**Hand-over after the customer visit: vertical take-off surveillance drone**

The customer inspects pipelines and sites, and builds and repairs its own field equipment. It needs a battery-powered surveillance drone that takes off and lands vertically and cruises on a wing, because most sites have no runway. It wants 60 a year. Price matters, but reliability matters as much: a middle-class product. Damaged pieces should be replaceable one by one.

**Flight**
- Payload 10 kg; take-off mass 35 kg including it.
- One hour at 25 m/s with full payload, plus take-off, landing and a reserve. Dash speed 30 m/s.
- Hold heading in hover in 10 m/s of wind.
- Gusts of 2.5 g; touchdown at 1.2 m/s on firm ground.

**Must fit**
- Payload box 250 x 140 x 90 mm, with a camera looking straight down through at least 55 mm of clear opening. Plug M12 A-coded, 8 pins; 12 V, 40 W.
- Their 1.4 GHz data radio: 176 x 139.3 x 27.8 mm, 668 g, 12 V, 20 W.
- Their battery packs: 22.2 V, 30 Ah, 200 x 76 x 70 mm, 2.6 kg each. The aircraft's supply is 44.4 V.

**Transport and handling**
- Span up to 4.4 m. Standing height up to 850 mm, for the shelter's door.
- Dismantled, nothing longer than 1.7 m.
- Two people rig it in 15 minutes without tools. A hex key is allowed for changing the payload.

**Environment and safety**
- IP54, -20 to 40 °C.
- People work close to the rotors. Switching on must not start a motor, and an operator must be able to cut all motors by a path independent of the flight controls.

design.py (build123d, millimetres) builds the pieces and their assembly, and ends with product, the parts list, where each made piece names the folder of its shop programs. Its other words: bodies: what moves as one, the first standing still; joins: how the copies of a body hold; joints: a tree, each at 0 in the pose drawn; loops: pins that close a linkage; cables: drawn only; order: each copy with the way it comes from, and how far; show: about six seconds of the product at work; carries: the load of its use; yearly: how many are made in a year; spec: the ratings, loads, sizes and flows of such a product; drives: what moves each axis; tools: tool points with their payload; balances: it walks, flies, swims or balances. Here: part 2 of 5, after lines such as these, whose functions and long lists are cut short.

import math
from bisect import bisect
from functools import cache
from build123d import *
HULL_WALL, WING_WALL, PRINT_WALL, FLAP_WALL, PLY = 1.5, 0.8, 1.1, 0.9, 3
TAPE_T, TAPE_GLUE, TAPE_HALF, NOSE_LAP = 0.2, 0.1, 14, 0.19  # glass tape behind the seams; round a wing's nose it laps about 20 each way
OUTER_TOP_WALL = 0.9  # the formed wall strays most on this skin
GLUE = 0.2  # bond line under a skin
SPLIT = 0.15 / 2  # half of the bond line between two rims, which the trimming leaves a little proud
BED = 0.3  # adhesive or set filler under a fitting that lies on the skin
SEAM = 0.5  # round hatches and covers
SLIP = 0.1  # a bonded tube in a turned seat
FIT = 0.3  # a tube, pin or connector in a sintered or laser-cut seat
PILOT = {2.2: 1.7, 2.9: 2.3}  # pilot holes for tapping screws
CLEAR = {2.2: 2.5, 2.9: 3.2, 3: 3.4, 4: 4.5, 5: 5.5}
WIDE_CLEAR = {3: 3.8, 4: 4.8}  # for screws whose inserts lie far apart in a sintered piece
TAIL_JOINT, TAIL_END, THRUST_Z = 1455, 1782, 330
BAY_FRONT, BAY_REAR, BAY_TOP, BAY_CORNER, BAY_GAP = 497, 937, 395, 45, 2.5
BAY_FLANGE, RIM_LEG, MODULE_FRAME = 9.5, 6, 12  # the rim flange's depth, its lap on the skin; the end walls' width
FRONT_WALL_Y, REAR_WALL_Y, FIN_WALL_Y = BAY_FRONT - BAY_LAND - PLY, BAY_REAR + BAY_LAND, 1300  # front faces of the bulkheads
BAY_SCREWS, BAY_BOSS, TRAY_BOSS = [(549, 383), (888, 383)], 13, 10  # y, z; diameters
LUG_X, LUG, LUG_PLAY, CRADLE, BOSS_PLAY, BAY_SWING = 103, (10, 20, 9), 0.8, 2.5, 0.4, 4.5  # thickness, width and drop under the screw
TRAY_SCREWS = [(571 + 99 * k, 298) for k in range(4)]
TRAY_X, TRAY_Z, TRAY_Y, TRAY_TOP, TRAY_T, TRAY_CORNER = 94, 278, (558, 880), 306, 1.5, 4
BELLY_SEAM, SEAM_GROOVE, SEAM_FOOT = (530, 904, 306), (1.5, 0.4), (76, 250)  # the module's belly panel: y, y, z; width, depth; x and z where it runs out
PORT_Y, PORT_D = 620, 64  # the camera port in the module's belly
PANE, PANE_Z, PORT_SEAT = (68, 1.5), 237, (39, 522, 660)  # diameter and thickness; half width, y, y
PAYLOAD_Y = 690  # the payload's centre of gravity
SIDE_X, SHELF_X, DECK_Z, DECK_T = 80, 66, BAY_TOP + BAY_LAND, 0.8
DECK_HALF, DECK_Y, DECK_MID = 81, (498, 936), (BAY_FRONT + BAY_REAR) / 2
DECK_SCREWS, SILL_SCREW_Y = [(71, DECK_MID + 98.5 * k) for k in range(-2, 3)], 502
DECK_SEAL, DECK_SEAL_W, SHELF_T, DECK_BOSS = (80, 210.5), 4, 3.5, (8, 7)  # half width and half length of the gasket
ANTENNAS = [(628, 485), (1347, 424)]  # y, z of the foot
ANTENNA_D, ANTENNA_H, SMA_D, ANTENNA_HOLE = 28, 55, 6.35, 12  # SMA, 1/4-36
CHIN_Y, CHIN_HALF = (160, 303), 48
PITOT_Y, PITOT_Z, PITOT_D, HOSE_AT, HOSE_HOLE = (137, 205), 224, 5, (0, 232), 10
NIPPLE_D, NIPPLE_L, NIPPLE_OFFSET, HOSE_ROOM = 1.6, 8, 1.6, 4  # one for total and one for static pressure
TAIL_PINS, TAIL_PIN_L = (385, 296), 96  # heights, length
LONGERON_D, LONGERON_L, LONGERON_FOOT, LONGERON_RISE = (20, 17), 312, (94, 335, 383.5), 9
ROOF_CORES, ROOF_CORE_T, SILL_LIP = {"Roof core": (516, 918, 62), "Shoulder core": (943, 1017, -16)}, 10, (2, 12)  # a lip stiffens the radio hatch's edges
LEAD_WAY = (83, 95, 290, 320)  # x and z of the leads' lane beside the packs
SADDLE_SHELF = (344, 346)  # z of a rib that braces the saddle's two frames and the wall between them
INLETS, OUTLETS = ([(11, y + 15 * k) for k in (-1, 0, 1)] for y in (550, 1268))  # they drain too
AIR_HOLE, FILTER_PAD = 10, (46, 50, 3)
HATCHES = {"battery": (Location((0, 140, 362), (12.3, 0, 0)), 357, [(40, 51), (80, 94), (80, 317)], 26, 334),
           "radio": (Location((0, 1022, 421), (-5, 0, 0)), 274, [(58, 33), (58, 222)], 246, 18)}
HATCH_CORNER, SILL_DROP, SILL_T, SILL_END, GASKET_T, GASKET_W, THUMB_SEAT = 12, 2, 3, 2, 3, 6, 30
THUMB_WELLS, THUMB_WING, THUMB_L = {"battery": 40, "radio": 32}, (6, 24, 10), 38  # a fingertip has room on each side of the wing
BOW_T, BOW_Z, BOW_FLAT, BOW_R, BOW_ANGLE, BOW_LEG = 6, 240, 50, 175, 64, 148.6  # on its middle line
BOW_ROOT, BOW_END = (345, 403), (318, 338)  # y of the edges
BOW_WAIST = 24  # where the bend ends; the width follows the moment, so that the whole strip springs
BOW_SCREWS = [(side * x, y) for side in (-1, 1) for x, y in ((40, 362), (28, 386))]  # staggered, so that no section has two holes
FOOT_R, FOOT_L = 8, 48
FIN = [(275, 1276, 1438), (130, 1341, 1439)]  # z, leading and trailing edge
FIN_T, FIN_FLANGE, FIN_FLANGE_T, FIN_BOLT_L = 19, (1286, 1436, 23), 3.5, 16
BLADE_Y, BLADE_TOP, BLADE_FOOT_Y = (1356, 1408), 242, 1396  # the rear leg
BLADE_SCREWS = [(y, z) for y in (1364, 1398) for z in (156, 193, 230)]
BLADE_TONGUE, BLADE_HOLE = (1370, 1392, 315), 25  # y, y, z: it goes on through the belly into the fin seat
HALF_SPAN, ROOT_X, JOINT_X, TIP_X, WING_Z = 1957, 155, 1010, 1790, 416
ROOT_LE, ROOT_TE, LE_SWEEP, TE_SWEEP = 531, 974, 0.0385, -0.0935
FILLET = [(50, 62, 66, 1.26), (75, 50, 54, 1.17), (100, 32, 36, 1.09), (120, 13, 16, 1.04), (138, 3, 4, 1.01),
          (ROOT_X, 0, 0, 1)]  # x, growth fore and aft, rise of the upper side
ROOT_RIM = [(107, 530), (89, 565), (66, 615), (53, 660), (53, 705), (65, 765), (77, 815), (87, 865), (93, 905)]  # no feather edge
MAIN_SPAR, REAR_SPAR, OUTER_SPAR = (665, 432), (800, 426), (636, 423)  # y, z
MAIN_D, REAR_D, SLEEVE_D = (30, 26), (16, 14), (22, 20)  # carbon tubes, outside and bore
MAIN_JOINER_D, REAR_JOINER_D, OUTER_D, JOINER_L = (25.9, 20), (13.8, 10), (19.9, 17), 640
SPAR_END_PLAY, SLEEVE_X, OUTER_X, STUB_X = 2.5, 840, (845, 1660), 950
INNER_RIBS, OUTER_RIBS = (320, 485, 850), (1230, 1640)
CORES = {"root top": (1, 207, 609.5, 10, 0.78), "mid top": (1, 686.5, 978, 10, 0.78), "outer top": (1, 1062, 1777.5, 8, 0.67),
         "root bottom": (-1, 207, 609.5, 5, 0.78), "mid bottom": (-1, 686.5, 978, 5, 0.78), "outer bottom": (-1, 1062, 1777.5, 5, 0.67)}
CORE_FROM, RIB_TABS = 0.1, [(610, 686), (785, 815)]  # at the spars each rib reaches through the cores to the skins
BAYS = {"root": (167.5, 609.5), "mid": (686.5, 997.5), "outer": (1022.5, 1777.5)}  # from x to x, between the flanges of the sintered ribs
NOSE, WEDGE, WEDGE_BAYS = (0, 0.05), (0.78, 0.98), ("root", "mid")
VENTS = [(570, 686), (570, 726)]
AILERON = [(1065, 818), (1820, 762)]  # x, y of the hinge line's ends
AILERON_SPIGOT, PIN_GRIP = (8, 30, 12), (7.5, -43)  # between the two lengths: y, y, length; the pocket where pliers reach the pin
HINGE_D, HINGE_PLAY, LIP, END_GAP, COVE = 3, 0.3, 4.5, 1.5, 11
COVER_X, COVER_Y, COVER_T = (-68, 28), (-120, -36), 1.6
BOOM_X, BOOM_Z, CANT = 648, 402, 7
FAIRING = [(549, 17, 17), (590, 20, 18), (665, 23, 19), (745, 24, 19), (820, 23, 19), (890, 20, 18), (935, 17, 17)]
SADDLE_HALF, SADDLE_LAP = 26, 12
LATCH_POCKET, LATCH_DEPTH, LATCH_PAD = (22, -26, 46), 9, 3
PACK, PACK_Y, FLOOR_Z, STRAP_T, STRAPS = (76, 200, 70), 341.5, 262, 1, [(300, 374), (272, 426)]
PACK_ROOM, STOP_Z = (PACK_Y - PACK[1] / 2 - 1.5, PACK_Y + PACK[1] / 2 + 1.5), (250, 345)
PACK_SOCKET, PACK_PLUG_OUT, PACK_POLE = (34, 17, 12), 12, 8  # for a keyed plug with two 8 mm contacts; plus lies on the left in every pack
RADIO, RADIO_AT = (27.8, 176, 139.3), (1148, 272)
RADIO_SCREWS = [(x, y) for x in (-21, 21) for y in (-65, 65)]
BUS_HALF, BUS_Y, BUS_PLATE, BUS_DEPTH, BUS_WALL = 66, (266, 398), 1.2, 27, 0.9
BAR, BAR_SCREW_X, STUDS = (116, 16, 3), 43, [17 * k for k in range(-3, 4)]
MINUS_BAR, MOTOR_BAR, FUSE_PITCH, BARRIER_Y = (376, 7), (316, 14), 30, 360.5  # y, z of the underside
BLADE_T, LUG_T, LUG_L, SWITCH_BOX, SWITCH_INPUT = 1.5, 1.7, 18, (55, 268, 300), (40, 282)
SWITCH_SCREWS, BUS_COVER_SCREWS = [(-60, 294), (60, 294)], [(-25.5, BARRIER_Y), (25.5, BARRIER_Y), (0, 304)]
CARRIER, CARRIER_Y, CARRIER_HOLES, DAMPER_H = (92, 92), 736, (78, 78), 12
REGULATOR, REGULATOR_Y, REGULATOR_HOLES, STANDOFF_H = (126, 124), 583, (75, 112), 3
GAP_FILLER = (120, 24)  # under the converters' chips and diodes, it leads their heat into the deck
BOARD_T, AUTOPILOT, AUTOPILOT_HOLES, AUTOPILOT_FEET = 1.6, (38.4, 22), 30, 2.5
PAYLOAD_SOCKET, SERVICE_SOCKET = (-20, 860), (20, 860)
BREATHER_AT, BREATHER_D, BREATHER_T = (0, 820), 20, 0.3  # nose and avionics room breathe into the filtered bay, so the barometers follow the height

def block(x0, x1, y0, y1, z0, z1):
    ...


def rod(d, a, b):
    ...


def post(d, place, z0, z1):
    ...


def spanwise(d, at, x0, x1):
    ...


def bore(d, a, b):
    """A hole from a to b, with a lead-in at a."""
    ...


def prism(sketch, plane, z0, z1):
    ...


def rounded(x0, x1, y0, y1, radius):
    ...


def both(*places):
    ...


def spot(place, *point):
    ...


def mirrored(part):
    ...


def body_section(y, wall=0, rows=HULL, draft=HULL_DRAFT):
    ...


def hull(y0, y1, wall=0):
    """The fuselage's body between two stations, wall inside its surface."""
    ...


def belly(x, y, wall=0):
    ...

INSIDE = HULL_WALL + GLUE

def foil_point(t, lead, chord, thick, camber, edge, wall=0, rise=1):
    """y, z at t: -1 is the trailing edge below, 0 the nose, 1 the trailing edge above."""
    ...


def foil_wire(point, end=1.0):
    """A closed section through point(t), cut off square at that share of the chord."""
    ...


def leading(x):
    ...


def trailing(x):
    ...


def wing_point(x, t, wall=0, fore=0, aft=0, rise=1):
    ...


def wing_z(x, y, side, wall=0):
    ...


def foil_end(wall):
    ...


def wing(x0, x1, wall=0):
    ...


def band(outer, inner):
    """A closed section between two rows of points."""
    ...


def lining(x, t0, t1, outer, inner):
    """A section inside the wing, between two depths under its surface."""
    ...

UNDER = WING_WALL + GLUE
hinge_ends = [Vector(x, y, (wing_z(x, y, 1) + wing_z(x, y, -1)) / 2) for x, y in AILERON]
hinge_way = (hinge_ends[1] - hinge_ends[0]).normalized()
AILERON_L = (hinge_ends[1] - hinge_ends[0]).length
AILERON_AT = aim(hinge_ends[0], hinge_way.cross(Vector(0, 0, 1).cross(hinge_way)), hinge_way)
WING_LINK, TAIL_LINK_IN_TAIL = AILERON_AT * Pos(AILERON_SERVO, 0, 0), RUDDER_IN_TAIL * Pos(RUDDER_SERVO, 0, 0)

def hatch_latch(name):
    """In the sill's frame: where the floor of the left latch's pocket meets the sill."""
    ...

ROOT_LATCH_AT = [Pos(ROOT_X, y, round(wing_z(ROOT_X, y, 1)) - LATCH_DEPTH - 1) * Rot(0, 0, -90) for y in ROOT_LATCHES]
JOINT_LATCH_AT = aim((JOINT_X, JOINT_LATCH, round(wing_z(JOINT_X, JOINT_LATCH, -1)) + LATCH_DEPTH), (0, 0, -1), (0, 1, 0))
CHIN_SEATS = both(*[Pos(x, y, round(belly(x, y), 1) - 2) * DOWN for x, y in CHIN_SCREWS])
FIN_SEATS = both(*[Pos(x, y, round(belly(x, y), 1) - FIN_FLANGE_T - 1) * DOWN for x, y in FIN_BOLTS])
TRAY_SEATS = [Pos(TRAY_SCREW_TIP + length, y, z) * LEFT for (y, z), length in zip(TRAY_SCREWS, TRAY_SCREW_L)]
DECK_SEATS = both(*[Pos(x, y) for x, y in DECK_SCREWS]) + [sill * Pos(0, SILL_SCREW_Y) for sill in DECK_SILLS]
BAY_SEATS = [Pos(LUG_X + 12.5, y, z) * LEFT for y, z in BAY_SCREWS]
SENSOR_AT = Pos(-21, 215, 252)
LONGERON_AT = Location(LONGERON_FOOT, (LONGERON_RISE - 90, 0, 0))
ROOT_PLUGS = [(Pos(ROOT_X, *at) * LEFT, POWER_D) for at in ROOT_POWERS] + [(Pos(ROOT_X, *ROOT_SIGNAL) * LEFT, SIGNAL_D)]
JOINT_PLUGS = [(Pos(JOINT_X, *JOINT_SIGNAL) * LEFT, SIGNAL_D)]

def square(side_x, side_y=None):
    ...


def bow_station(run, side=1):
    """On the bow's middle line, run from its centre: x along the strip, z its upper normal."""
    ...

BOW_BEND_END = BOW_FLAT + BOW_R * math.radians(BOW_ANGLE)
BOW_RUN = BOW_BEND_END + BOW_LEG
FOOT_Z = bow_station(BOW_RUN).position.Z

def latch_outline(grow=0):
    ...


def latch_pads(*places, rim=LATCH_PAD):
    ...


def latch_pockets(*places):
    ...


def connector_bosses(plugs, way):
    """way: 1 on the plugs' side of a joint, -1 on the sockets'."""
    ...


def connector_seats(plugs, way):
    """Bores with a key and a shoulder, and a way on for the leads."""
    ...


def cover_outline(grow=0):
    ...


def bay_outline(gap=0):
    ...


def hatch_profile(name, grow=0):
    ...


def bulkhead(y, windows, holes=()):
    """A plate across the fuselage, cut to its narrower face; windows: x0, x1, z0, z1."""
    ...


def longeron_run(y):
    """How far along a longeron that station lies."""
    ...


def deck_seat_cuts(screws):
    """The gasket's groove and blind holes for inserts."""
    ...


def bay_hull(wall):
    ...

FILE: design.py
def side_frame(lug_x):
    """Carries the wing joiners, a longeron, the deck, the bay's seal and the payload module"""
    y0, y1 = FRONT_WALL_Y + PLY + 0.1, REAR_WALL_Y - 0.1
    thick, width, drop = LUG
    with BuildPart() as frame:
        with BuildSketch(Plane.YZ.offset(SIDE_X - 1)):
            add(rounded(y0, y1, DECK_Z, 480, 0.5))
            for a, b, top in ((524, 562, 432), (576, 616, 442), (690, 778, 446), (822, 868, 440), (880, 924, 432)):
                add(rounded(a, b, 408, top, 8), mode=Mode.SUBTRACT)
        extrude(amount=2.5)
        add([block(SHELF_X, 130, y0, y1, DECK_Z, DECK_Z + 2), block(SHELF_X, SIDE_X + 2.5, y0, y1, DECK_Z, DECK_Z + SHELF_T)])
        add([block(112, 130, BAY_FRONT + 4, BAY_REAR - 4, DECK_Z, DECK_Z + 6)] + [block(SIDE_X, 130, y - width / 2, y + width / 2, DECK_Z, DECK_Z + 6) for y, _ in BAY_SCREWS])
        add([spanwise(d[0] + 5, at, SIDE_X - 5, SIDE_X + 7) for at, d in ((MAIN_SPAR, MAIN_JOINER_D), (REAR_SPAR, REAR_JOINER_D))])
        add([block(lug_x - thick, lug_x, y - width / 2, y + width / 2, z - drop, DECK_Z + 1) for y, z in BAY_SCREWS])
        add([post(DECK_BOSS[0], Pos(x, y, DECK_Z), 0, DECK_BOSS[1]) for x, y in DECK_SCREWS])
        for wall, a, b in ((4.5, longeron_run(y0) - 3, longeron_run(y0) + 18), (3, LONGERON_L - 20, LONGERON_L + 2)):
            add([post(LONGERON_D[0] + 2 * wall, LONGERON_AT, a, b), LONGERON_AT * block(SIDE_X - LONGERON_FOOT[0], 0, -6 - wall, 6 + wall, a, b)])
        add(block(SIDE_X, 114, y0, y0 + 18, DECK_Z, DECK_Z + 6))
        add(hull(y0, y1, INSIDE), mode=Mode.INTERSECT)
        add([bore(d[0] + FIT, (SIDE_X + 7, *at), (0, *at)) for at, d in ((MAIN_SPAR, MAIN_JOINER_D), (REAR_SPAR, REAR_JOINER_D))], mode=Mode.SUBTRACT)
        add(LONGERON_AT * bore(LONGERON_D[0] + FIT, (0, 0, longeron_run(y0)), (0, 0, LONGERON_L)), mode=Mode.SUBTRACT)
        add(post(LONGERON_D[0] + FIT, LONGERON_AT, 0, LONGERON_L), mode=Mode.SUBTRACT)
        add([spanwise(5, at, lug_x - thick - 1, lug_x + 1) for at in BAY_SCREWS], mode=Mode.SUBTRACT)
        add(deck_seat_cuts(DECK_SCREWS), mode=Mode.SUBTRACT)
    return frame.part


def make_left_side_frame():
    """Its lugs stand back from the module's bosses, and lead them in by a ramp and a flared fork; the screws draw the thin wall home"""
    face, (_, width, drop), slot = LUG_X - LUG_PLAY, LUG, BAY_BOSS / 2 + BOSS_PLAY
    with BuildPart() as frame:
        add(side_frame(face))
        for y, z in BAY_SCREWS:
            with BuildSketch(Plane.XZ.offset(-y)):
                Polygon((face - 3, z - drop), (face, z - drop), (face, z - 3.5), align=None)
            extrude(amount=slot, both=True, mode=Mode.SUBTRACT)
            with BuildSketch(Plane.YZ.offset(face)):
                for way in (1, -1):
                    Polygon(*[(y + way * dy, z + dz) for dy, dz in ((slot, 3), (slot, -2), (width / 2 - 1, -drop), (width / 2, -drop), (width / 2, 3))][::way], align=None)
            extrude(amount=CRADLE)
    return frame.part


def make_right_side_frame():
    """Its lugs have the cradles"""
    _, width, drop = LUG
    with BuildPart() as frame:
        add(mirrored(side_frame(LUG_X)))
        with BuildSketch(Plane.YZ.offset(-LUG_X)):
            for y, z in BAY_SCREWS:
                add(rounded(y - width / 2, y + width / 2, z - drop, z - 2, 0.5))
                with Locations((y, z + BOSS_PLAY - SLIP)):
                    Circle(BAY_BOSS / 2 + BOSS_PLAY, mode=Mode.SUBTRACT)
        extrude(amount=-CRADLE)
    return frame.part


def make_leg_saddle():
    """The bow's hardpoint; the battery floor lies on it, and it hangs on both longerons"""
    y0, y1, top, seat = BOW_ROOT[0] - 10, BOW_ROOT[1] + 10, FLOOR_Z - PLY - 0.1, BOW_Z + BOW_T / 2
    x0, x1, z0, z1 = LEAD_WAY
    with BuildPart() as room:
        add(hull(y0 + 4, y1 - 4, INSIDE + 2.6))
        add(hull(y0 + 4, y1 - 4, INSIDE + PRINT_WALL) & block(-130, 130, y0, y1, z0, 500))
        add(block(-130, 130, BOW_ROOT[0] - 7, BOW_ROOT[1] + 7, 200, seat + 4), mode=Mode.SUBTRACT)
        add([block(x - 3, x + 3, y0, y1, 200, top + 1) for x in (-34, 34)] + [post(14, Pos(x, y), 200, top + 1) for x, y in BOW_SCREWS], mode=Mode.SUBTRACT)
        add([post(LONGERON_D[0] + 6, at, run - 12, run + 12) for at in both(LONGERON_AT) for run in (0, longeron_run(y1))], mode=Mode.SUBTRACT)
        add(block(-130, 130, y0, y1, *SADDLE_SHELF), mode=Mode.SUBTRACT)
    with BuildPart() as saddle:
        add(hull(y0, y1, INSIDE))
        add(room.part, mode=Mode.SUBTRACT)
        add([block(-PACK[0] - 4, PACK[0] + 4, y0 - 1, y1 + 1, top, 500), LONGERON_AT * block(-250, 50, -100, -LONGERON_D[0] / 2 - 4, -50, 150),
             block(-130, 130, BOW_ROOT[0] - 3, BOW_ROOT[1] + 0.5, 200, seat)], mode=Mode.SUBTRACT)
        add([post(6, Pos(x, y, seat), -1, 12) for x, y in BOW_SCREWS] + [post(LONGERON_D[0] + FIT, at, -5, 100) for at in both(LONGERON_AT)], mode=Mode.SUBTRACT)
        add([s for a, b in ((x0, x1), (-x1, -x0)) for s in prism(rounded(a, b, z0, z1, 5), Plane.XZ, -y1 - 1, -y0 + 1)], mode=Mode.SUBTRACT)
        add(block(-PACK[0] - 4, PACK[0] + 4, STRAPS[0][1] - 11, STRAPS[0][1] + 11, top - STRAP_T - 0.5, top), mode=Mode.SUBTRACT)  # a strap's way
    return saddle.part


def make_battery_floor():
    with BuildPart() as floor:
        with BuildSketch(Plane.XY.offset(FLOOR_Z - PLY)):
            add(rounded(-PACK[0] - 0.25, PACK[0] + 0.25, PACK_ROOM[0] + SLIP, FRONT_WALL_Y - SLIP, 12))
            with Locations(*[(x, PACK_Y) for x in (-57, -13, 13, 57)]):
                SlotOverall(96, 14, rotation=90, mode=Mode.SUBTRACT)
        extrude(amount=PLY)
    return floor.part


def make_battery_stop():
    """Carries the floor's front edge and stops the packs; the lower packs lift out through open slots with their plugs in"""
    half = PACK_SOCKET[0] / 2 + 2
    slots = [(x - half, x + half, FLOOR_Z + 22, 400) for x in (-PACK[0] / 2, PACK[0] / 2)]
    lanes = [(*sorted((side * (PACK[0] + 4), side * 130)), *LEAD_WAY[2:]) for side in (1, -1)]
    with BuildPart() as stop:
        add(bulkhead(PACK_ROOM[0] - PLY, slots + lanes))
        add(block(-130, 130, 0, FRONT_WALL_Y, *STOP_Z), mode=Mode.INTERSECT)
    return stop.part


def make_battery_spacer():
    """The packs' rear stop"""
    with BuildPart() as spacer:
        with BuildSketch(Plane.YZ):
            add(rounded(PACK_ROOM[1], FRONT_WALL_Y - SLIP, FLOOR_Z + SLIP, STOP_Z[1], 3))
            with Locations((FRONT_WALL_Y - 20, SWITCH_INPUT[1] + 2)):
                Circle(9, mode=Mode.SUBTRACT)
        extrude(amount=PLY / 2, both=True)
    return spacer.part


def opening(name, grow=0):
    half = HATCHES[name][2]
    with BuildSketch() as outline:
        Polygon(*half, *[(-x, y) for x, y in reversed(half)], align=None)
        fillet(outline.vertices(), 6)
        if grow:
            offset(amount=grow)
    return outline.sketch


def hull_at(name, wall):
    at, length, *_ = HATCHES[name]
    return at.inverse() * hull(at.position.Y - 35, at.position.Y + length + 25, wall)


def sill(name):
    """The frame under a hatch, with the pockets of its latches; its end walls turn rain out through the side seams"""
    _, length, _, _, thumb = HATCHES[name]
    latches = both(hatch_latch(name))
    with BuildPart() as frame:
        add(block(-130, 130, -SILL_END, length + SILL_END, -SILL_DROP - SILL_T, -SILL_DROP))
        add(prism(opening(name), Plane.XY, -20, 0), mode=Mode.SUBTRACT)
        add(latch_pads(*latches, rim=2 * LATCH_PAD) + [post(12, Pos(0, thumb), -SILL_DROP - 10, 0)])  # wide rims, which seal against the skin
        add(block(-150, 150, -30, length + 30, -SILL_DROP, 60), mode=Mode.SUBTRACT)
        add([block(-130, 130, y, y + PRINT_WALL, -SILL_DROP, 60) for y in (-SILL_END, length + SILL_END - PRINT_WALL)])
        add(hull_at(name, INSIDE), mode=Mode.INTERSECT)
        add(latch_pockets(*latches) + [post(5, Pos(0, thumb), -SILL_DROP - 8.5, 0)], mode=Mode.SUBTRACT)
    return frame.part


def gasket(name):
    """Foam, squeezed by a third"""
    with BuildPart() as seal:
        with BuildSketch():
            add(opening(name, GASKET_W + 1))
            add(opening(name, 1), mode=Mode.SUBTRACT)
        extrude(amount=GASKET_T)
    return seal.part


def hatch(name):
    _, length, _, _, thumb = HATCHES[name]
    latches, screw = both(hatch_latch(name)), Pos(0, thumb)
    with BuildPart() as room:
        add(hull_at(name, PRINT_WALL))
        add(prism(hatch_profile(name, -1.5), Plane.YZ, -150, 150), mode=Mode.INTERSECT)
        add(latch_pads(*latches) + [post(11, screw, -1, 80), post(THUMB_WELLS[name] + 3, screw, THUMB_SEAT - 2, 80)], mode=Mode.SUBTRACT)
    with BuildPart() as lid:
        add(hull_at(name, 0))
        add(prism(hatch_profile(name), Plane.YZ, -150, 150), mode=Mode.INTERSECT)
        add(room.part, mode=Mode.SUBTRACT)
        add(prism(opening(name), Plane.XY, -1, 2), mode=Mode.SUBTRACT)
        stops = [screw, *both(Pos(round(latches[0].position.X) - 11, latches[0].position.Y))]
        add([post(9, stop, -SILL_DROP, 1) for stop in stops])  # on the sill, so that the gasket isn't crushed
        add(latch_pockets(*latches) + [post(CLEAR[4], screw, -5, 80), post(THUMB_WELLS[name], screw, THUMB_SEAT, 80)], mode=Mode.SUBTRACT)
    return lid.part


def make_battery_sill():
    return sill("battery")


def make_radio_sill():
    """With a lip turned down along each side"""
    (x, y0), (_, y1) = HATCHES["radio"][2]
    with BuildPart() as frame:
        add(sill("radio"))
        add([block(a, a + SILL_LIP[0], y0, y1, -SILL_DROP - SILL_LIP[1], -SILL_DROP - 1) for a in (x, -x - SILL_LIP[0])])
    return frame.part


def make_battery_gasket():
    return gasket("battery")


def make_radio_gasket():
    return gasket("radio")


def make_battery_hatch():
    return hatch("battery")


def make_radio_hatch():
    return hatch("radio")


def keel_patch(half, y0, y1, outer, inner):
    """A patch that follows the belly, between two depths under its surface."""
    with BuildPart() as patch:
        add(prism(rounded(-half, half, y0, y1, 10), Plane.XY, 200, 320))
        add(hull(y0 - 10, y1 + 10, outer), mode=Mode.INTERSECT)
        add(hull(y0 - 10, y1 + 10, inner), mode=Mode.SUBTRACT)
    return patch.part


def make_chin_frame():
    """Doubler with the bosses of the chin cover and the airspeed sensor's pad"""
    y0, y1 = CHIN_Y
    with BuildPart() as bosses:
        add([post(8, seat, -11, 0) for seat in CHIN_SEATS] + [SENSOR_AT * block(-11, 11, -13, 13, -25, 0)])
        add(hull(y0 - 20, y1 + 20, INSIDE + 0.6), mode=Mode.INTERSECT)
    with BuildPart() as frame:
        add(keel_patch(CHIN_HALF, y0, y1, INSIDE, INSIDE + PRINT_WALL))
        add(bosses.part)
        add([post(PILOT[2.2], seat, -12, 0) for seat in CHIN_SEATS] + [post(8, Pos(*HOSE_AT), 220, 260)], mode=Mode.SUBTRACT)
    return frame.part


def make_chin_cover():
    """Carries the pitot tube on a low mast; it is bedded in silicone, which also fills the hoses' hole in the belly"""
    y0, y1 = CHIN_Y
    with BuildPart() as fittings:
        with BuildSketch(Plane.XY.offset(PITOT_Z - 5)):
            with Locations((0, 218)):
                Ellipse(7, 32)
        with BuildSketch(Plane.XY.offset(PITOT_Z + 22)):
            with Locations((2, 230)):
                Ellipse(18, 48)
        loft()
        add([post(6, seat, -5, 0) for seat in CHIN_SEATS])
        add(hull(y0 - 20, y1 + 20, -BED - 0.5), mode=Mode.SUBTRACT)
    with BuildPart() as cover:
        add(keel_patch(CHIN_HALF, y0, y1, -BED - 1, -BED))
        add(fittings.part)
        add([post(CLEAR[2.2], seat, -6, 1) for seat in CHIN_SEATS] + [post(5, seat, 0, 5) for seat in CHIN_SEATS], mode=Mode.SUBTRACT)
        add([rod(PITOT_D + FIT, (0, PITOT_Y[0], PITOT_Z), (0, PITOT_Y[1], PITOT_Z)),
             *prism(rounded(-HOSE_ROOM, HOSE_ROOM, PITOT_Y[1] - 2, HOSE_AT[1] + HOSE_ROOM, 3), Plane.XY, PITOT_Z - 3.6, 260)], mode=Mode.SUBTRACT)
    return cover.part


def make_radio_seat():
    """It goes on aft, round the cooling air's outlets"""
    y, z = RADIO_AT
    y0, y1 = y - RADIO[1] / 2, y + RADIO[1] / 2
    with BuildPart() as beams:
        add([block(-26, 26, y + dy - 5, y + dy + 5, 240, z) for dy in (-65, 65)])
        add(hull(y0 - 20, y1 + 20, INSIDE + 0.6), mode=Mode.INTERSECT)
    with BuildPart() as seat:
        add(keel_patch(30, y0, FIN_WALL_Y - 2, INSIDE, INSIDE + PRINT_WALL))
        add(beams.part)
        add([post(AIR_HOLE, at, 240, 290) for at in both(*[Pos(*at) for at in OUTLETS])], mode=Mode.SUBTRACT)
        add([post(PILOT[2.9], Pos(x, y + dy, z), -8.3, 1) for x, dy in RADIO_SCREWS], mode=Mode.SUBTRACT)
    return seat.part


def filter_pad(holes):
    (width, length, thick), y = FILTER_PAD, holes[1][1]
    return keel_patch(width / 2, y - length / 2, y + length / 2, INSIDE + PRINT_WALL + TAPE_GLUE, INSIDE + PRINT_WALL + thick)


def blade_socket(grow):
    y0, y1, top = BLADE_TONGUE
    return block(-BOW_T / 2 - grow, BOW_T / 2 + grow, y0 - grow, y1 + grow, BLADE_TOP - 10, top + grow)


def make_fin_seat():
    """Takes the fin's bolts, and in a socket on a web the rear leg's side load"""
    y0, y1, middle = FIN_WALL_Y + PLY + 2, TAIL_JOINT - TAIL_PIN_L / 2 - 4, sum(BLADE_TONGUE[:2]) / 2
    with BuildPart() as webs:
        add(hull(middle - 8, middle + 8, INSIDE))
        add([hull(a, b, INSIDE + PRINT_WALL) for a, b in ((middle - 10, middle - 1), (middle + 1, middle + 10))], mode=Mode.SUBTRACT)
        add(block(-100, 100, y0, y1, BLADE_TONGUE[2], 500), mode=Mode.SUBTRACT)
        add(block(-22, 22, y0, y1, 200, belly(0, middle, INSIDE + 2)), mode=Mode.SUBTRACT)
    with BuildPart() as bosses:
        add([post(11, seat, -FIN_BOLT_L, 0) for seat in FIN_SEATS] + [blade_socket(2.4)])
        add(hull(y0 - 20, y1 + 20, INSIDE + 0.6), mode=Mode.INTERSECT)
    with BuildPart() as seat:
        add(keel_patch(30, y0, y1, INSIDE, INSIDE + 2.5))
        add([bosses.part, webs.part])
        add([post(CLEAR[4], s, -FIN_BOLT_L, 0) for s in FIN_SEATS] + [post(5, s, -FIN_BOLT_L - 1, 8 - FIN_BOLT_L) for s in FIN_SEATS], mode=Mode.SUBTRACT)
        add(blade_socket(FIT / 2), mode=Mode.SUBTRACT)
    return seat.part


def fin_body(wall=0):
    def section(z, lead, trail):
        def point(t):
            p = foil_point(t, lead, trail - lead, FIN_T / (trail - lead), 0, 1, wall)
            return Vector(p.Y, p.X, z + 2 * wall)
        return foil_wire(point, 0.9 if wall else 1)
    return Solid.make_loft([section(*row) for row in FIN], ruled=True)


def make_ventral_fin():
    y0, y1, half = FIN_FLANGE
    slot = (BOW_T + FIT) / 2
    with BuildPart() as room:
        add(fin_body(1.5))
        add(block(-20, 20, BLADE_Y[0] - 2, BLADE_Y[1] + 2, 100, BLADE_TOP + 6), mode=Mode.SUBTRACT)
    with BuildPart() as fin:
        add(fin_body())
        add([post(10, seat, -6, 0) for seat in FIN_SEATS])
        add(hull(y0 - 30, y1 + 30, -1), mode=Mode.SUBTRACT)
        add(keel_patch(half, y0 - 8, y1 + 6, -BED - FIN_FLANGE_T, -BED))
        add(room.part, mode=Mode.SUBTRACT)
        add([block(-slot, slot, BLADE_Y[0] - FIT / 2, BLADE_Y[1] + FIT / 2, 100, BLADE_TOP), blade_socket(FIT / 2)], mode=Mode.SUBTRACT)
        add([spanwise(CLEAR[3], at, -20, 20) for at in BLADE_SCREWS] + [spanwise(6.4, at, 6, 20) for at in BLADE_SCREWS], mode=Mode.SUBTRACT)
        add([post(CLEAR[4], seat, -9, 1) for seat in FIN_SEATS], mode=Mode.SUBTRACT)
    return fin.part


def make_rear_leg():
    (y0, y1), half, (a, b, top) = BLADE_Y, (BOW_END[1] - BOW_END[0]) / 2, BLADE_TONGUE
    with BuildPart() as leg:
        with BuildSketch(Plane.YZ):
            Polygon((BLADE_FOOT_Y - half, FOOT_Z), (BLADE_FOOT_Y + half, FOOT_Z), (BLADE_FOOT_Y + half, 20), (y1, FIN[1][0]), (y1, BLADE_TOP),
                    (b, BLADE_TOP), (b, top - 2), (b - 2, top), (a + 2, top), (a, top - 2), (a, BLADE_TOP),
                    (y0, BLADE_TOP), (y0, FIN[1][0] + 14), (y1 - 28, FIN[1][0] - 6), (BLADE_FOOT_Y - half, 20), align=None)
            with Locations(((a + b) / 2, 185)):
                SlotOverall(76, 20, rotation=90, mode=Mode.SUBTRACT)
            with Locations(*BLADE_SCREWS):
                Circle(1.5, mode=Mode.SUBTRACT)
        extrude(amount=BOW_T / 2, both=True)
    return leg.part


def bow_edges(run):
    share = max(run - BOW_FLAT, 0) / (BOW_RUN - BOW_FLAT)
    middle = (sum(BOW_ROOT) + (sum(BOW_END) - sum(BOW_ROOT)) * share) / 2
    root, end = (y1 - y0 for y0, y1 in (BOW_ROOT, BOW_END))
    width = (root + (BOW_WAIST - root) * max(run - BOW_FLAT, 0) / (BOW_BEND_END - BOW_FLAT) if run < BOW_BEND_END
             else BOW_WAIST + (end - BOW_WAIST) * (run - BOW_BEND_END) / BOW_LEG)
    return middle - width / 2, middle + width / 2


def make_front_bow():
    def edges(run):
        y0, y1 = bow_edges(run)
        return bow_station(run) * Wire.make_polygon([(0, y0, -BOW_T), (0, y1, -BOW_T), (0, y1, BOW_T), (0, y0, BOW_T)])

    def side(run, depth):
        p = spot(bow_station(run), 0, 0, depth)
        return p.X, p.Z
    bend = [BOW_FLAT + (BOW_BEND_END - BOW_FLAT) * k / 10 for k in range(11)]
    with BuildPart() as taper:
        add([Solid.make_loft([edges(run) for run in runs]) for runs in ((0, BOW_FLAT), bend, (BOW_BEND_END, BOW_RUN + 1))])
    with BuildPart() as bow:
        with BuildSketch(Plane.XZ):
            with BuildLine():
                for depth in (-BOW_T / 2, BOW_T / 2):
                    Line(side(0, depth), side(BOW_FLAT, depth))
                    ThreePointArc(*[side(run, depth) for run in bend[::5]])
                    Line(side(BOW_BEND_END, depth), side(BOW_RUN, depth))
                for run in (0, BOW_RUN):
                    Line(side(run, -BOW_T / 2), side(run, BOW_T / 2))
            make_face()
        extrude(amount=2 * BOW_ROOT[1], dir=(0, 1, 0))
        add(taper.part, mode=Mode.INTERSECT)
        mirror(about=Plane.YZ)
        with Locations(*[(x, y, BOW_Z + BOW_T / 2) for x, y in BOW_SCREWS]):
            Hole(CLEAR[5] / 2, BOW_T)
    return bow.part


def make_foot():
    half = (BOW_END[1] - BOW_END[0]) / 2
    with BuildPart() as foot:
        with BuildSketch():
            Ellipse(FOOT_R, FOOT_L / 2)
            split(bisect_by=Plane.YZ)
        revolve(axis=Axis.Y)
        add(block(-BOW_T / 2 - SLIP, BOW_T / 2 + SLIP, -half - 0.2, half + 1.6, 0, 20), mode=Mode.SUBTRACT)
    return foot.part


def antenna_base(y, z):
    with BuildPart() as base:
        add(post(ANTENNA_D + 1, Pos(0, y, z), -12, 0))
        add(hull(y - 30, y + 30, -SLIP), mode=Mode.SUBTRACT)
        add(post(ANTENNA_HOLE - 2 * SLIP, Pos(0, y, z), -9, 0))  # a spigot through the skin
        add(post(8, Pos(0, y, z), -12, 1), mode=Mode.SUBTRACT)
    return base.part


def make_front_antenna_base():
    return antenna_base(*ANTENNAS[0])


def make_rear_antenna_base():
    return antenna_base(*ANTENNAS[1])


# ================================================================ payload module
@cache
def module_cuts():
    with BuildSketch() as cuts:
        for places, d in ((BAY_SCREWS, BAY_BOSS), (TRAY_SCREWS, TRAY_BOSS)):
            with Locations(*places):
                Circle(d / 2 + BOSS_PLAY)
    return cuts.sketch


def belly_seam(grow=0):
    y0, y1, top = BELLY_SEAM
    return rounded(y0 - grow, y1 + grow, 150, top + grow, BAY_CORNER + grow)


@cache
def make_left_module_shell():
    width, depth = SEAM_GROOVE
    with BuildPart() as groove:  # the belly panel is one with the shell, and its seam is engraved
        add(prism(belly_seam(width / 2) - belly_seam(-width / 2), Plane.YZ, 60, 140))
        add(block(SEAM_FOOT[0], 200, BAY_FRONT, BAY_REAR, SEAM_FOOT[1], 400), mode=Mode.INTERSECT)
        add(hull(BAY_FRONT, BAY_REAR, depth), mode=Mode.SUBTRACT)
    with BuildPart() as shell:
        add(hull(BAY_FRONT - 20, BAY_REAR + 20))
        add(hull(BAY_FRONT - 30, BAY_REAR + 30, HULL_WALL), mode=Mode.SUBTRACT)
        add(prism(bay_outline(BAY_GAP), Plane.YZ, SPLIT, 200), mode=Mode.INTERSECT)
        add(prism(module_cuts(), Plane.YZ, 0, 200), mode=Mode.SUBTRACT)
        add([post(AIR_HOLE, Pos(*at), 200, 260) for at in INLETS] + [post(PORT_D, Pos(0, PORT_Y), 200, 260), groove.part], mode=Mode.SUBTRACT)
    return shell.part


def make_right_module_shell():
    return mirrored(make_left_module_shell())


def make_port_seat():
    """Holds the camera port's pane and the inlet filter, and bridges the seam round them"""
    at = Pos(0, PORT_Y, PANE_Z)
    with BuildPart() as ring:
        add(post(PANE[0] + 4, at, -12, PANE[1]))
        add(hull(PORT_Y - 50, PORT_Y + 50, INSIDE + PRINT_WALL / 2), mode=Mode.INTERSECT)
    with BuildPart() as seat:
        add([keel_patch(*PORT_SEAT, INSIDE, INSIDE + PRINT_WALL), ring.part])
        add([post(PORT_D, at, -15, 0), post(PANE[0] + FIT, at, 0, 5)], mode=Mode.SUBTRACT)
        add([post(AIR_HOLE, inlet, 200, 260) for inlet in both(*[Pos(*place) for place in INLETS])], mode=Mode.SUBTRACT)
    return seat.part


def make_port_pane():
    with BuildPart() as pane:
        Cylinder(PANE[0] / 2, PANE[1], align=(Align.CENTER, Align.CENTER, Align.MIN))
    return pane.part

def module_wall(y):
    """An open frame, flush with the module's end, that presses on the bay's seal"""
    top = BAY_TOP - BAY_CORNER
    with BuildPart() as window:
        extrude(Pos(0, -1, 0) * Face(body_section(y, INSIDE + MODULE_FRAME)), amount=PLY + 2, dir=(0, 1, 0))
        add(prism(rounded(-130, 130, 200, top - MODULE_FRAME, 1), Plane.XZ, -y - PLY - 1, 1 - y), mode=Mode.INTERSECT)
    with BuildPart() as wall:
        add(bulkhead(y, []))
        add([window.part, block(-130, 130, y - 1, y + PLY + 1, top, 500)], mode=Mode.SUBTRACT)
    return wall.part


def make_module_front_wall():
    return module_wall(BAY_FRONT + BAY_GAP)


def make_module_rear_wall():
    return module_wall(BAY_REAR - BAY_GAP - PLY)


@cache
def make_left_module_liner():
    """Leads the payload's weight from the tray to the module's screws; a flange along the module's rim presses on the bay's seal"""
    with BuildSketch() as straps:
        for a, b in ((TRAY_SCREWS[0], TRAY_SCREWS[-1]), (BAY_SCREWS[0], TRAY_SCREWS[0]), (BAY_SCREWS[1], TRAY_SCREWS[-1])):
            SlotCenterPoint((Vector(a) + Vector(b)) / 2, b, 18)
    with BuildSketch() as rim:
        add(bay_outline(BAY_GAP) - bay_outline(BAY_GAP + RIM_LEG))
        add(rounded(BAY_FRONT - 5, BAY_REAR + 5, BAY_TOP - BAY_CORNER + SLIP, 400, 1), mode=Mode.INTERSECT)
    under_flange = bay_outline(BAY_GAP + 1.5)
    rooms = [bay_hull(INSIDE + wall) & solid for wall, zone in ((PRINT_WALL, under_flange - straps.sketch), (3, under_flange)) for solid in prism(zone, Plane.YZ, 80, 140)]
    with BuildPart() as bosses:
        add([spanwise(BAY_BOSS, at, LUG_X, 140) for at in BAY_SCREWS] + [spanwise(TRAY_BOSS, at, TRAY_X, 140) for at in TRAY_SCREWS])
        add(hull(BAY_FRONT, BAY_REAR), mode=Mode.INTERSECT)
    with BuildPart() as liner:
        add(prism(straps.sketch + rim.sketch, Plane.YZ, 90, 140))
        add(bay_hull(INSIDE), mode=Mode.INTERSECT)
        for room in (bay_hull(BAY_FLANGE), *rooms):
            add(room, mode=Mode.SUBTRACT)
        add(bosses.part)
        for seats, d, head in ((BAY_SEATS, WIDE_CLEAR[4], 8.4), (TRAY_SEATS, CLEAR[3], 6.4)):
            add([post(d, seat, -30, 1) for seat in seats] + [post(head, seat, 0, 20) for seat in seats], mode=Mode.SUBTRACT)
    return liner.part


def make_right_module_liner():
    return mirrored(make_left_module_liner())


def tray_windows():
    """Strap slots, the camera's hole and lightening holes."""
    with BuildSketch() as windows:
        with Locations((0, PAYLOAD_Y)):
            with GridLocations(150, 90, 2, 3):
                SlotOverall(34, 6, rotation=90)
        with Locations((0, PORT_Y)):
            Circle(PANE[0] / 2)
        with Locations((0, (PORT_Y + PANE[0] / 2 + TRAY_Y[1]) / 2)):
            with GridLocations(66, 70, 2, 3):
                RectangleRounded(52, 26, 10)
    return windows.sketch


def make_payload_tray():
    with BuildPart() as tray:
        with BuildSketch(Plane.XZ.offset(-TRAY_Y[0])):
            add(rounded(-TRAY_X, TRAY_X, TRAY_Z, 400, 2 * TRAY_T))
            add(rounded(TRAY_T - TRAY_X, TRAY_X - TRAY_T, TRAY_Z + TRAY_T, 400, TRAY_T), mode=Mode.SUBTRACT)
            with Locations((0, TRAY_TOP + 100)):
                Rectangle(300, 200, mode=Mode.SUBTRACT)
        extrude(amount=TRAY_Y[0] - TRAY_Y[1])
        add(prism(rounded(*TRAY_Y, 200, TRAY_TOP, TRAY_CORNER), Plane.YZ, -100, 100), mode=Mode.INTERSECT)
        add(prism(tray_windows(), Plane.XY, TRAY_Z - 1, TRAY_Z + 3) + [spanwise(CLEAR[3], at, -100, 100) for at in TRAY_SCREWS], mode=Mode.SUBTRACT)
    return tray.part


# ================================================================ deck
def deck_holes():
    holes = [(seat.position.X, seat.position.Y, WIDE_CLEAR[3]) for seat in DECK_SEATS]
    holes += [(x, y0 + y, CLEAR[3]) for y0, pitch in ((CARRIER_Y, CARRIER_HOLES), (REGULATOR_Y, REGULATOR_HOLES)) for x, y in square(*pitch)]
    return holes + [(*PAYLOAD_SOCKET, 16.2), (*SERVICE_SOCKET, 8.2), (*BREATHER_AT, AIR_HOLE)]


def make_deck():
    """The sealed floor of the avionics room, and its heat sink"""
    with BuildPart() as deck:
        with BuildSketch(Plane.XY.offset(DECK_Z - DECK_T)):
            add(rounded(-DECK_HALF, DECK_HALF, *DECK_Y, 6))
            for x, y, d in deck_holes():
                with Locations((x, y)):
                    Circle(d / 2, mode=Mode.SUBTRACT)
        extrude(amount=DECK_T)
    return deck.part


def make_breather():
    """Lets air through the deck's hole, and keeps dust and spray out"""
    with BuildPart() as breather:
        with BuildSketch():
            Circle(BREATHER_D / 2)
        extrude(amount=BREATHER_T)
    return breather.part


def make_gap_filler():
    """Dispensed on the deck, it sets to the gap and presses on nothing"""
    with BuildPart() as filler:
        with BuildSketch():
            RectangleRounded(*GAP_FILLER, 5)
        extrude(amount=STANDOFF_H)
    return filler.part


BARS = [Pos(0, *bar) for bar in (MINUS_BAR, MOTOR_BAR)]
BAR_TOP = MOTOR_BAR[1] + BAR[2]
FUSES = [Pos(x, MOTOR_BAR[0], BAR_TOP) for x in STUDS[1:-1]]
OUTPUTS = [fuse * Pos(0, FUSE_PITCH) for fuse in FUSES]
MINUS_STUDS, MOTOR_STUDS = ([bar * Pos(x, 0) for x in STUDS] for bar in BARS)
TERMINALS = MINUS_STUDS + MOTOR_STUDS + OUTPUTS  # each has a nut under it


def make_bus_block():
    """Carries the bars, fuses and main switch; a step and a wall keep plus from minus"""
    half = BUS_HALF - BUS_WALL - FIT

    def pillars(d, places):
        return [post(d, Pos(p.position.X, p.position.Y), 0, p.position.Z) for p in places]
    bar_screws = [bar * Pos(x, 0) for bar in BARS for x in (-BAR_SCREW_X, BAR_SCREW_X)]
    small_screws = [Pos(*at, BUS_DEPTH - BUS_WALL) for at in BUS_COVER_SCREWS] + [Pos(*at, 7) for at in SWITCH_SCREWS]
    with BuildPart() as base:
        with BuildSketch():
            add(rounded(-half, half, BUS_Y[0] + BUS_WALL + FIT, BUS_Y[1] - BUS_WALL - FIT, 2))
            add(rounded(8 - SWITCH_BOX[0], SWITCH_BOX[0] - 8, SWITCH_BOX[1] + 6, SWITCH_BOX[2] - 6, 4), mode=Mode.SUBTRACT)
        extrude(amount=BUS_PLATE)
        add(pillars(12, TERMINALS) + pillars(7, bar_screws) + pillars(6, small_screws))
        add(block(-half, half, BARRIER_Y - BUS_PLATE / 2, BARRIER_Y + BUS_PLATE / 2, 0, BAR_TOP))
        with BuildSketch(*TERMINALS):  # pockets that keep the nuts from turning
            RegularPolygon(4.15, 6, major_radius=False)
        extrude(amount=-4.9, mode=Mode.SUBTRACT)
        add([post(7, terminal, 0.8 - terminal.position.Z, 0) for terminal in TERMINALS], mode=Mode.SUBTRACT)
        add([post(PILOT[2.9], at, -7, 1) for at in bar_screws] + [post(PILOT[2.2], at, -6.3, 1) for at in small_screws], mode=Mode.SUBTRACT)
    return base.part


def make_bus_cover():
    """Shuts in all that is bare and live; the leads leave through slots"""
    y0, y1 = BUS_Y
    with BuildPart() as cover:
        add(prism(rounded(-BUS_HALF, BUS_HALF, y0, y1, 3), Plane.XY, FIT, BUS_DEPTH))
        add(prism(rounded(BUS_WALL - BUS_HALF, BUS_HALF - BUS_WALL, y0 + BUS_WALL, y1 - BUS_WALL, 2), Plane.XY, 0, BUS_DEPTH - BUS_WALL), mode=Mode.SUBTRACT)
        add([block(x - 3, x + 3, y1 - 2, y1 + 1, 0, BUS_DEPTH - 3) for x in STUDS], mode=Mode.SUBTRACT)
        add([block(-70, 70, y - 4.5, y + 4.5 + more, 0, z) for y, more, z in ((SWITCH_INPUT[1], 3, BUS_DEPTH - 2), (MINUS_BAR[0], 0, BAR_TOP + 1))], mode=Mode.SUBTRACT)
        add([post(CLEAR[2.2], Pos(*at), 0, 30) for at in BUS_COVER_SCREWS], mode=Mode.SUBTRACT)
    return cover.part


def make_bus_bar():
    """48 mm2 of copper, fed from both ends; the leads' lugs are bolted on"""
    with BuildPart() as bar:
        with BuildSketch():
            RectangleRounded(BAR[0], BAR[1], 2)
            with Locations((-BAR_SCREW_X, 0), (BAR_SCREW_X, 0)):
                Circle(CLEAR[2.9] / 2, mode=Mode.SUBTRACT)
            with Locations(*[(x, 0) for x in STUDS]):
                Circle(CLEAR[5] / 2, mode=Mode.SUBTRACT)
        extrude(amount=BAR[2])
    return bar.part


def board(size, holes):
    with BuildPart() as pcb:
        with BuildSketch():
            RectangleRounded(*size, 3)
            for places, d in holes:
                with Locations(*places):
                    Circle(d / 2, mode=Mode.SUBTRACT)
        extrude(amount=BOARD_T)
    return pcb.part


def make_carrier_board():
    return board(CARRIER, [(square(*CARRIER_HOLES), 3.2), (square(AUTOPILOT_HOLES), 2.7)])


def make_regulator_board():
    return board(REGULATOR, [(square(*REGULATOR_HOLES), 3.2)])


# ================================================================ wing
SPARS = [(MAIN_SPAR, MAIN_D[0]), (REAR_SPAR, REAR_D[0])]
AILERON_PLAN = Location((AILERON[0][0], AILERON[0][1]), math.degrees(math.atan2(hinge_way.Y, hinge_way.X)))
# Each skin: above or below, from x to x
SKINS = {"inner top": (1, ROOT_X + 0.3, JOINT_X - 0.3), "root bottom": (-1, ROOT_X + 0.3, BOOM_X - SADDLE_HALF - 0.3),
         "mid bottom": (-1, BOOM_X + SADDLE_HALF + 0.3, JOINT_X - 0.3), "outer top": (1, JOINT_X + 0.3, TIP_X - 0.2),
         "outer bottom": (-1, JOINT_X + 0.3, TIP_X - 0.2)}


def plan(place):
    """A place on the wing, seen from above."""
    way = Plane(place).y_dir
    return Location((place.position.X, place.position.Y), math.degrees(math.atan2(-way.X, way.Y)))


def boom_notches(grow=0):
    """Where the boom's fairing comes through the top skin."""
    x0, x1 = BOOM_X - 18 - grow, BOOM_X + 18 + grow
    return rounded(x0, x1, leading(BOOM_X) - 20, leading(BOOM_X) + 8 + grow, 4 + grow) + rounded(x0, x1, trailing(BOOM_X) - 40 - grow, trailing(BOOM_X) + 20, 4 + grow)


@cache
def skin_cuts(name):
    """What the router takes off a wing skin, seen from above."""
    side, x0, x1 = SKINS[name]
    with BuildSketch() as cuts:
        Polygon((x0 - 20, trailing(x0 - 20)), (x1 + 20, trailing(x1 + 20)), (x1 + 20, ROOT_TE + 60), (x0 - 20, ROOT_TE + 60), align=None)
        if name == "inner top":
            add([plan(place) * latch_outline() for place in ROOT_LATCH_AT] + [boom_notches(0.3)])
        if name == "root bottom":
            with Locations(*VENTS):
                SlotOverall(32, 8, rotation=90)
        if name in ("mid bottom", "outer bottom"):
            add(plan(JOINT_LATCH_AT) * latch_outline())
        if name == "outer bottom":
            add(plan(WING_LINK) * cover_outline(SEAM))
        if name.startswith("outer"):
            add(AILERON_PLAN * rounded(-END_GAP, AILERON_L, -LIP, 140, 3.2))
    return cuts.sketch


@cache
def wing_skin(name):
    side, x0, x1 = SKINS[name]
    thickness = OUTER_TOP_WALL if name == "outer top" else WING_WALL

    def section(x):
        return band(*[[wing_point(x, side * k / 13.9, wall) for k in range(-1, 15)] for wall in (WING_WALL - thickness, WING_WALL)])
    with BuildPart() as skin:
        add(Solid.make_loft([section(x0), section(x1)], ruled=True))
        add(block(0, HALF_SPAN, 400, 1100, *sorted((WING_Z + side * SPLIT, WING_Z + side * 80))), mode=Mode.INTERSECT)
        add(prism(skin_cuts(name), Plane.XY, 380, 480), mode=Mode.SUBTRACT)
    return skin.part


def make_left_inner_top_skin():
    return wing_skin("inner top")


def make_left_root_bottom_skin():
    return wing_skin("root bottom")


def make_left_mid_bottom_skin():
    return wing_skin("mid bottom")


def make_left_outer_top_skin():
    return wing_skin("outer top")


def make_left_outer_bottom_skin():
    return wing_skin("outer bottom")


def core_section(name, x, room=0):
    side, _, _, thick, end = CORES[name]
    return lining(x, side * math.sqrt(CORE_FROM - room / 200), side * math.sqrt(end + room / 200), UNDER - 20 * room, UNDER + thick + room)


def rib_thickness(x):
    return 2 * PLY if x == INNER_RIBS[-1] else PLY


@cache
def core(name):
    """Grooved where it lies on a spar"""
    _, x0, x1, *_ = CORES[name]
    ribs = [(x, rib_thickness(x) / 2 + FIT) for x in INNER_RIBS + OUTER_RIBS if x0 < x < x1]
    with BuildPart() as sheet:
        add(Solid.make_loft([core_section(name, x0), core_section(name, x1)], ruled=True))
        add([block(x - half, x + half, y0 - FIT, y1 + FIT, 380, 480) for x, half in ribs for y0, y1 in RIB_TABS], mode=Mode.SUBTRACT)
        add([spanwise(d + FIT, at, ROOT_X, JOINT_X) for at, d in SPARS] + [spanwise(OUTER_D[0] + FIT, OUTER_SPAR, JOINT_X, OUTER_X[1] + 2 * SPAR_END_PLAY)], mode=Mode.SUBTRACT)
        with BuildSketch(Plane.XY.offset(380)):
            add(plan(WING_LINK) * rounded(COVER_X[0] - 2.2, COVER_X[1] + 2.2, COVER_Y[0] - 2.2, 0, 7))
            if name == "root bottom":
                with Locations(*VENTS):
                    SlotOverall(34, 10, rotation=90)
        extrude(amount=100, mode=Mode.SUBTRACT)
    return sheet.part


def chord_y(x, share):
    return leading(x) + share * (trailing(x) - leading(x))


def wing_filling(bay, shares, wall):
    """All of a bay between two shares of the chord, wall under the surface."""
    x0, x1 = BAYS[bay]
    ends = (x0 - 1, x1 + 1)
    with BuildPart() as foam:
        with BuildSketch(Plane.XY.offset(380)):
            Polygon(*[(x, chord_y(x, shares[0])) for x in ends], *[(x, chord_y(x, shares[1])) for x in ends[::-1]], align=None)
        extrude(amount=100)
        add(Solid.make_loft([foil_wire(lambda t: wing_point(x, t, wall), 0.99) for x in (x0, x1)], ruled=True), mode=Mode.INTERSECT)
    return foam.part


@cache
def foam_nose(bay):
    return wing_filling(bay, NOSE, WING_WALL + 2 * TAPE_GLUE + TAPE_T)


@cache
def foam_wedge(bay):
    return wing_filling(bay, WEDGE, UNDER)


@cache
def nose_tape(bay):
    """Cured on the foam nose, on the bench; both skins are then bonded on to it"""
    with BuildPart() as tape:
        add(Solid.make_loft([lining(x, -NOSE_LAP, NOSE_LAP, WING_WALL + TAPE_GLUE, WING_WALL + TAPE_GLUE + TAPE_T) for x in BAYS[bay]], ruled=True))
    return tape.part


def root_fillet(wall=0):
    return Solid.make_loft([foil_wire(lambda t: wing_point(x, t, wall, fore, aft, rise), foil_end(wall)) for x, fore, aft, rise in FILLET])


def root_rim(grow=0):
    """All that lies above the wing, inboard of the root's upper rim."""
    rim = [(x + grow, y) for x, y in ROOT_RIM]
    with BuildSketch() as inboard:
        with BuildLine():
            Spline(*rim)
            Polyline(rim[-1], (0, rim[-1][1] + 40), (0, rim[0][1] - 40), rim[0])
        make_face()
    return prism(inboard.sketch, Plane.XY, WING_Z + 22, WING_Z + 82)


@cache
def make_left_wing_root():
    """The blend from the fuselage into the wing, with half of each root latch."""
    joiners = [(MAIN_SPAR, MAIN_JOINER_D[0]), (REAR_SPAR, REAR_JOINER_D[0])]
    with BuildPart() as room:
        add(root_fillet(1.2))
        add([block(ROOT_X - 3, 200, 400, 1100, 380, 500)] + latch_pads(*ROOT_LATCH_AT), mode=Mode.SUBTRACT)
        add(root_rim(8), mode=Mode.SUBTRACT)  # a land for the bond
        add([spanwise(d + 6, at, 40, ROOT_X) for at, d in joiners] + connector_bosses(ROOT_PLUGS, -1), mode=Mode.SUBTRACT)
    with BuildPart() as root:
        add(root_fillet())
        add(room.part, mode=Mode.SUBTRACT)
        add(hull(440, 1080, -GLUE), mode=Mode.SUBTRACT)
        add(root_rim(), mode=Mode.SUBTRACT)
        add([bore(d + FIT, (ROOT_X, *at), (40, *at)) for at, d in joiners], mode=Mode.SUBTRACT)
        add(connector_seats(ROOT_PLUGS, -1) + latch_pockets(*ROOT_LATCH_AT), mode=Mode.SUBTRACT)
    return root.part


def end_rib(face, way, length, tubes, plugs, latches):
    """A rib at a panel's end, with a flange for the skins and seats for tubes, connectors and latches"""
    x0, x1 = sorted((face, face + way * length))
    with BuildPart() as room:
        add(wing(x0 + way * 2.5, x1 + way * 2.5, UNDER + 1))
        add([spanwise(d + 4, at, face, face + way * min(length, 36)) for at, d in tubes], mode=Mode.SUBTRACT)
        add(connector_bosses(plugs, way) + latch_pads(*latches), mode=Mode.SUBTRACT)
    with BuildPart() as rib:
        add(wing(x0, x1, UNDER))
        add(room.part, mode=Mode.SUBTRACT)
        lap = sorted((face + way * SADDLE_LAP, face + way * (length + 1)))
        keep = sorted([at[0] + s * (d / 2 + 4) for at, d in tubes for s in (-1, 1)] + [p.position.Y + s * 14.5 for p in latches for s in (-1, 1)])
        add([block(*lap, 400, keep[0], 380, 500), block(*lap, keep[-1], 1100, 380, 500)], mode=Mode.SUBTRACT)
        add([bore(d + FIT, (face, *at), (face + way * (length + 1), *at)) for at, d in tubes] + connector_seats(plugs, way) + latch_pockets(*latches), mode=Mode.SUBTRACT)
    return rib.part


@cache
def make_left_root_rib():
    return end_rib(ROOT_X, 1, 51, SPARS, ROOT_PLUGS, ROOT_LATCH_AT)


@cache
def make_left_joint_rib():
    return end_rib(JOINT_X, -1, 31, SPARS + [(OUTER_SPAR, SLEEVE_D[0])], JOINT_PLUGS, [JOINT_LATCH_AT])


@cache
def make_left_outer_rib():
    with BuildPart() as eye:
        add(AILERON_AT * block(-60, 0, -5.5, 5.5, -20, 20))
        add(wing(JOINT_X + 1, JOINT_X + 50, UNDER + 0.5), mode=Mode.INTERSECT)
    with BuildPart() as rib:
        add(end_rib(JOINT_X, 1, 51, [(OUTER_SPAR, OUTER_D[0]), (REAR_SPAR, REAR_JOINER_D[0])], JOINT_PLUGS, [JOINT_LATCH_AT]))
        add(eye.part)
        add([AILERON_AT * rod(PIN_GRIP[0], (-70, 0, 0), (PIN_GRIP[1], 0, 0)), AILERON_AT * bore(HINGE_D + FIT, (PIN_GRIP[1], 0, 0), (5, 0, 0))], mode=Mode.SUBTRACT)
    return rib.part


def hinge_at(x):
    return hinge_ends[0] + hinge_way * ((x - hinge_ends[0].X) / hinge_way.X)


def rib(x):
    """A plywood rib, around its own middle plane, notched for the cores; the foam nose is bonded to its square front"""
    thick = rib_thickness(x)
    narrow = x + thick / 2
    sections = [core_section(name, narrow, SLIP * thick / PLY) for name, (_, x0, x1, *_) in CORES.items() if x0 < x < x1]
    with BuildPart() as notches:
        for section in sections:
            extrude(Pos(-narrow, 0, 0) * Face(section), amount=thick, both=True)
        add([block(-10, 10, y0, y1, 380, 480) for y0, y1 in RIB_TABS], mode=Mode.SUBTRACT)
    with BuildPart() as plate:
        extrude(Pos(-narrow - thick / 2, 0, 0) * Face(foil_wire(lambda t: wing_point(narrow, t, UNDER - 0.05), 0.94)), amount=thick, dir=(1, 0, 0))
        add([notches.part, block(-5, 5, 500, chord_y(narrow, NOSE[1]), 380, 480)], mode=Mode.SUBTRACT)
        if x > JOINT_X:
            pin = hinge_at(x)
            add(block(-5, 5, pin.Y - COVE - PLY - 0.3, 1000, 380, 480), mode=Mode.SUBTRACT)
            with BuildSketch(Plane.YZ):
                with Locations((pin.Y - 10, pin.Z)):
                    SlotCenterToCenter(20, 9.4)
            extrude(amount=thick / 2, both=True)
            tubes, windows = [(OUTER_SPAR, OUTER_D[0]), ((pin.Y, pin.Z), HINGE_D)], [(652, pin.Y - 75, 419, 429)]
        else:
            add(block(-5, 5, chord_y(narrow, WEDGE[0]) - 2, 1000, 380, 480), mode=Mode.SUBTRACT)
            tubes, windows = list(SPARS), [(690, 775, 419, 436 if x < BOOM_X else 431)]
            if x < BOOM_X:
                windows.append((596, 640, 414, 432))
            else:
                tubes.append((OUTER_SPAR, SLEEVE_D[0]))
        with BuildSketch(Plane.YZ):
            for at, d in tubes:
                with Locations(at):
                    Circle((d + FIT) / 2)
            for window in windows:
                add(rounded(*window, 4.5))
        extrude(amount=thick, both=True, mode=Mode.SUBTRACT)
    return plate.part


def make_rib_1():
    return rib(INNER_RIBS[0])


def make_rib_2():
    return rib(INNER_RIBS[1])


def make_rib_3():
    """Twice as thick: it takes the outer spar's end"""
    return rib(INNER_RIBS[2])


def make_rib_4():
    return rib(OUTER_RIBS[0])


def make_rib_5():
    return rib(OUTER_RIBS[1])


def along_hinge(x):
    return (x - hinge_ends[0].X) / hinge_way.X


def make_aileron_web():
    """Closes the wing ahead of the aileron; the ribs' hinge lugs pass through it"""
    def corner(s, side):
        p = spot(AILERON_AT, s, -COVE, 0)
        return s, wing_z(p.X, p.Y, side, UNDER) - p.Z
    end = along_hinge(TIP_X - SADDLE_LAP - 1)
    with BuildPart() as web:
        with BuildSketch(Plane.XZ):
            Polygon(corner(0, -1), corner(end, -1), corner(end, 1), corner(0, 1), align=None)
            with Locations(*[(along_hinge(x) - (COVE + PLY / 2) * hinge_way.Y, 0) for x in OUTER_RIBS]):
                Rectangle(PLY + 0.6, 9.8, mode=Mode.SUBTRACT)
        extrude(amount=PLY / 2, both=True)
    return web.part


def fairing(wall=0):
    return Solid.make_loft([Wire([Edge.make_ellipse(a - wall, b - wall, Plane((BOOM_X, y, BOOM_Z), x_dir=(1, 0, 0), z_dir=(0, 1, 0)))])
                            for y, a, b in FAIRING])


def boomwise(d, y0, y1):
    return rod(d, (BOOM_X, y0, BOOM_Z), (BOOM_X, y1, BOOM_Z))
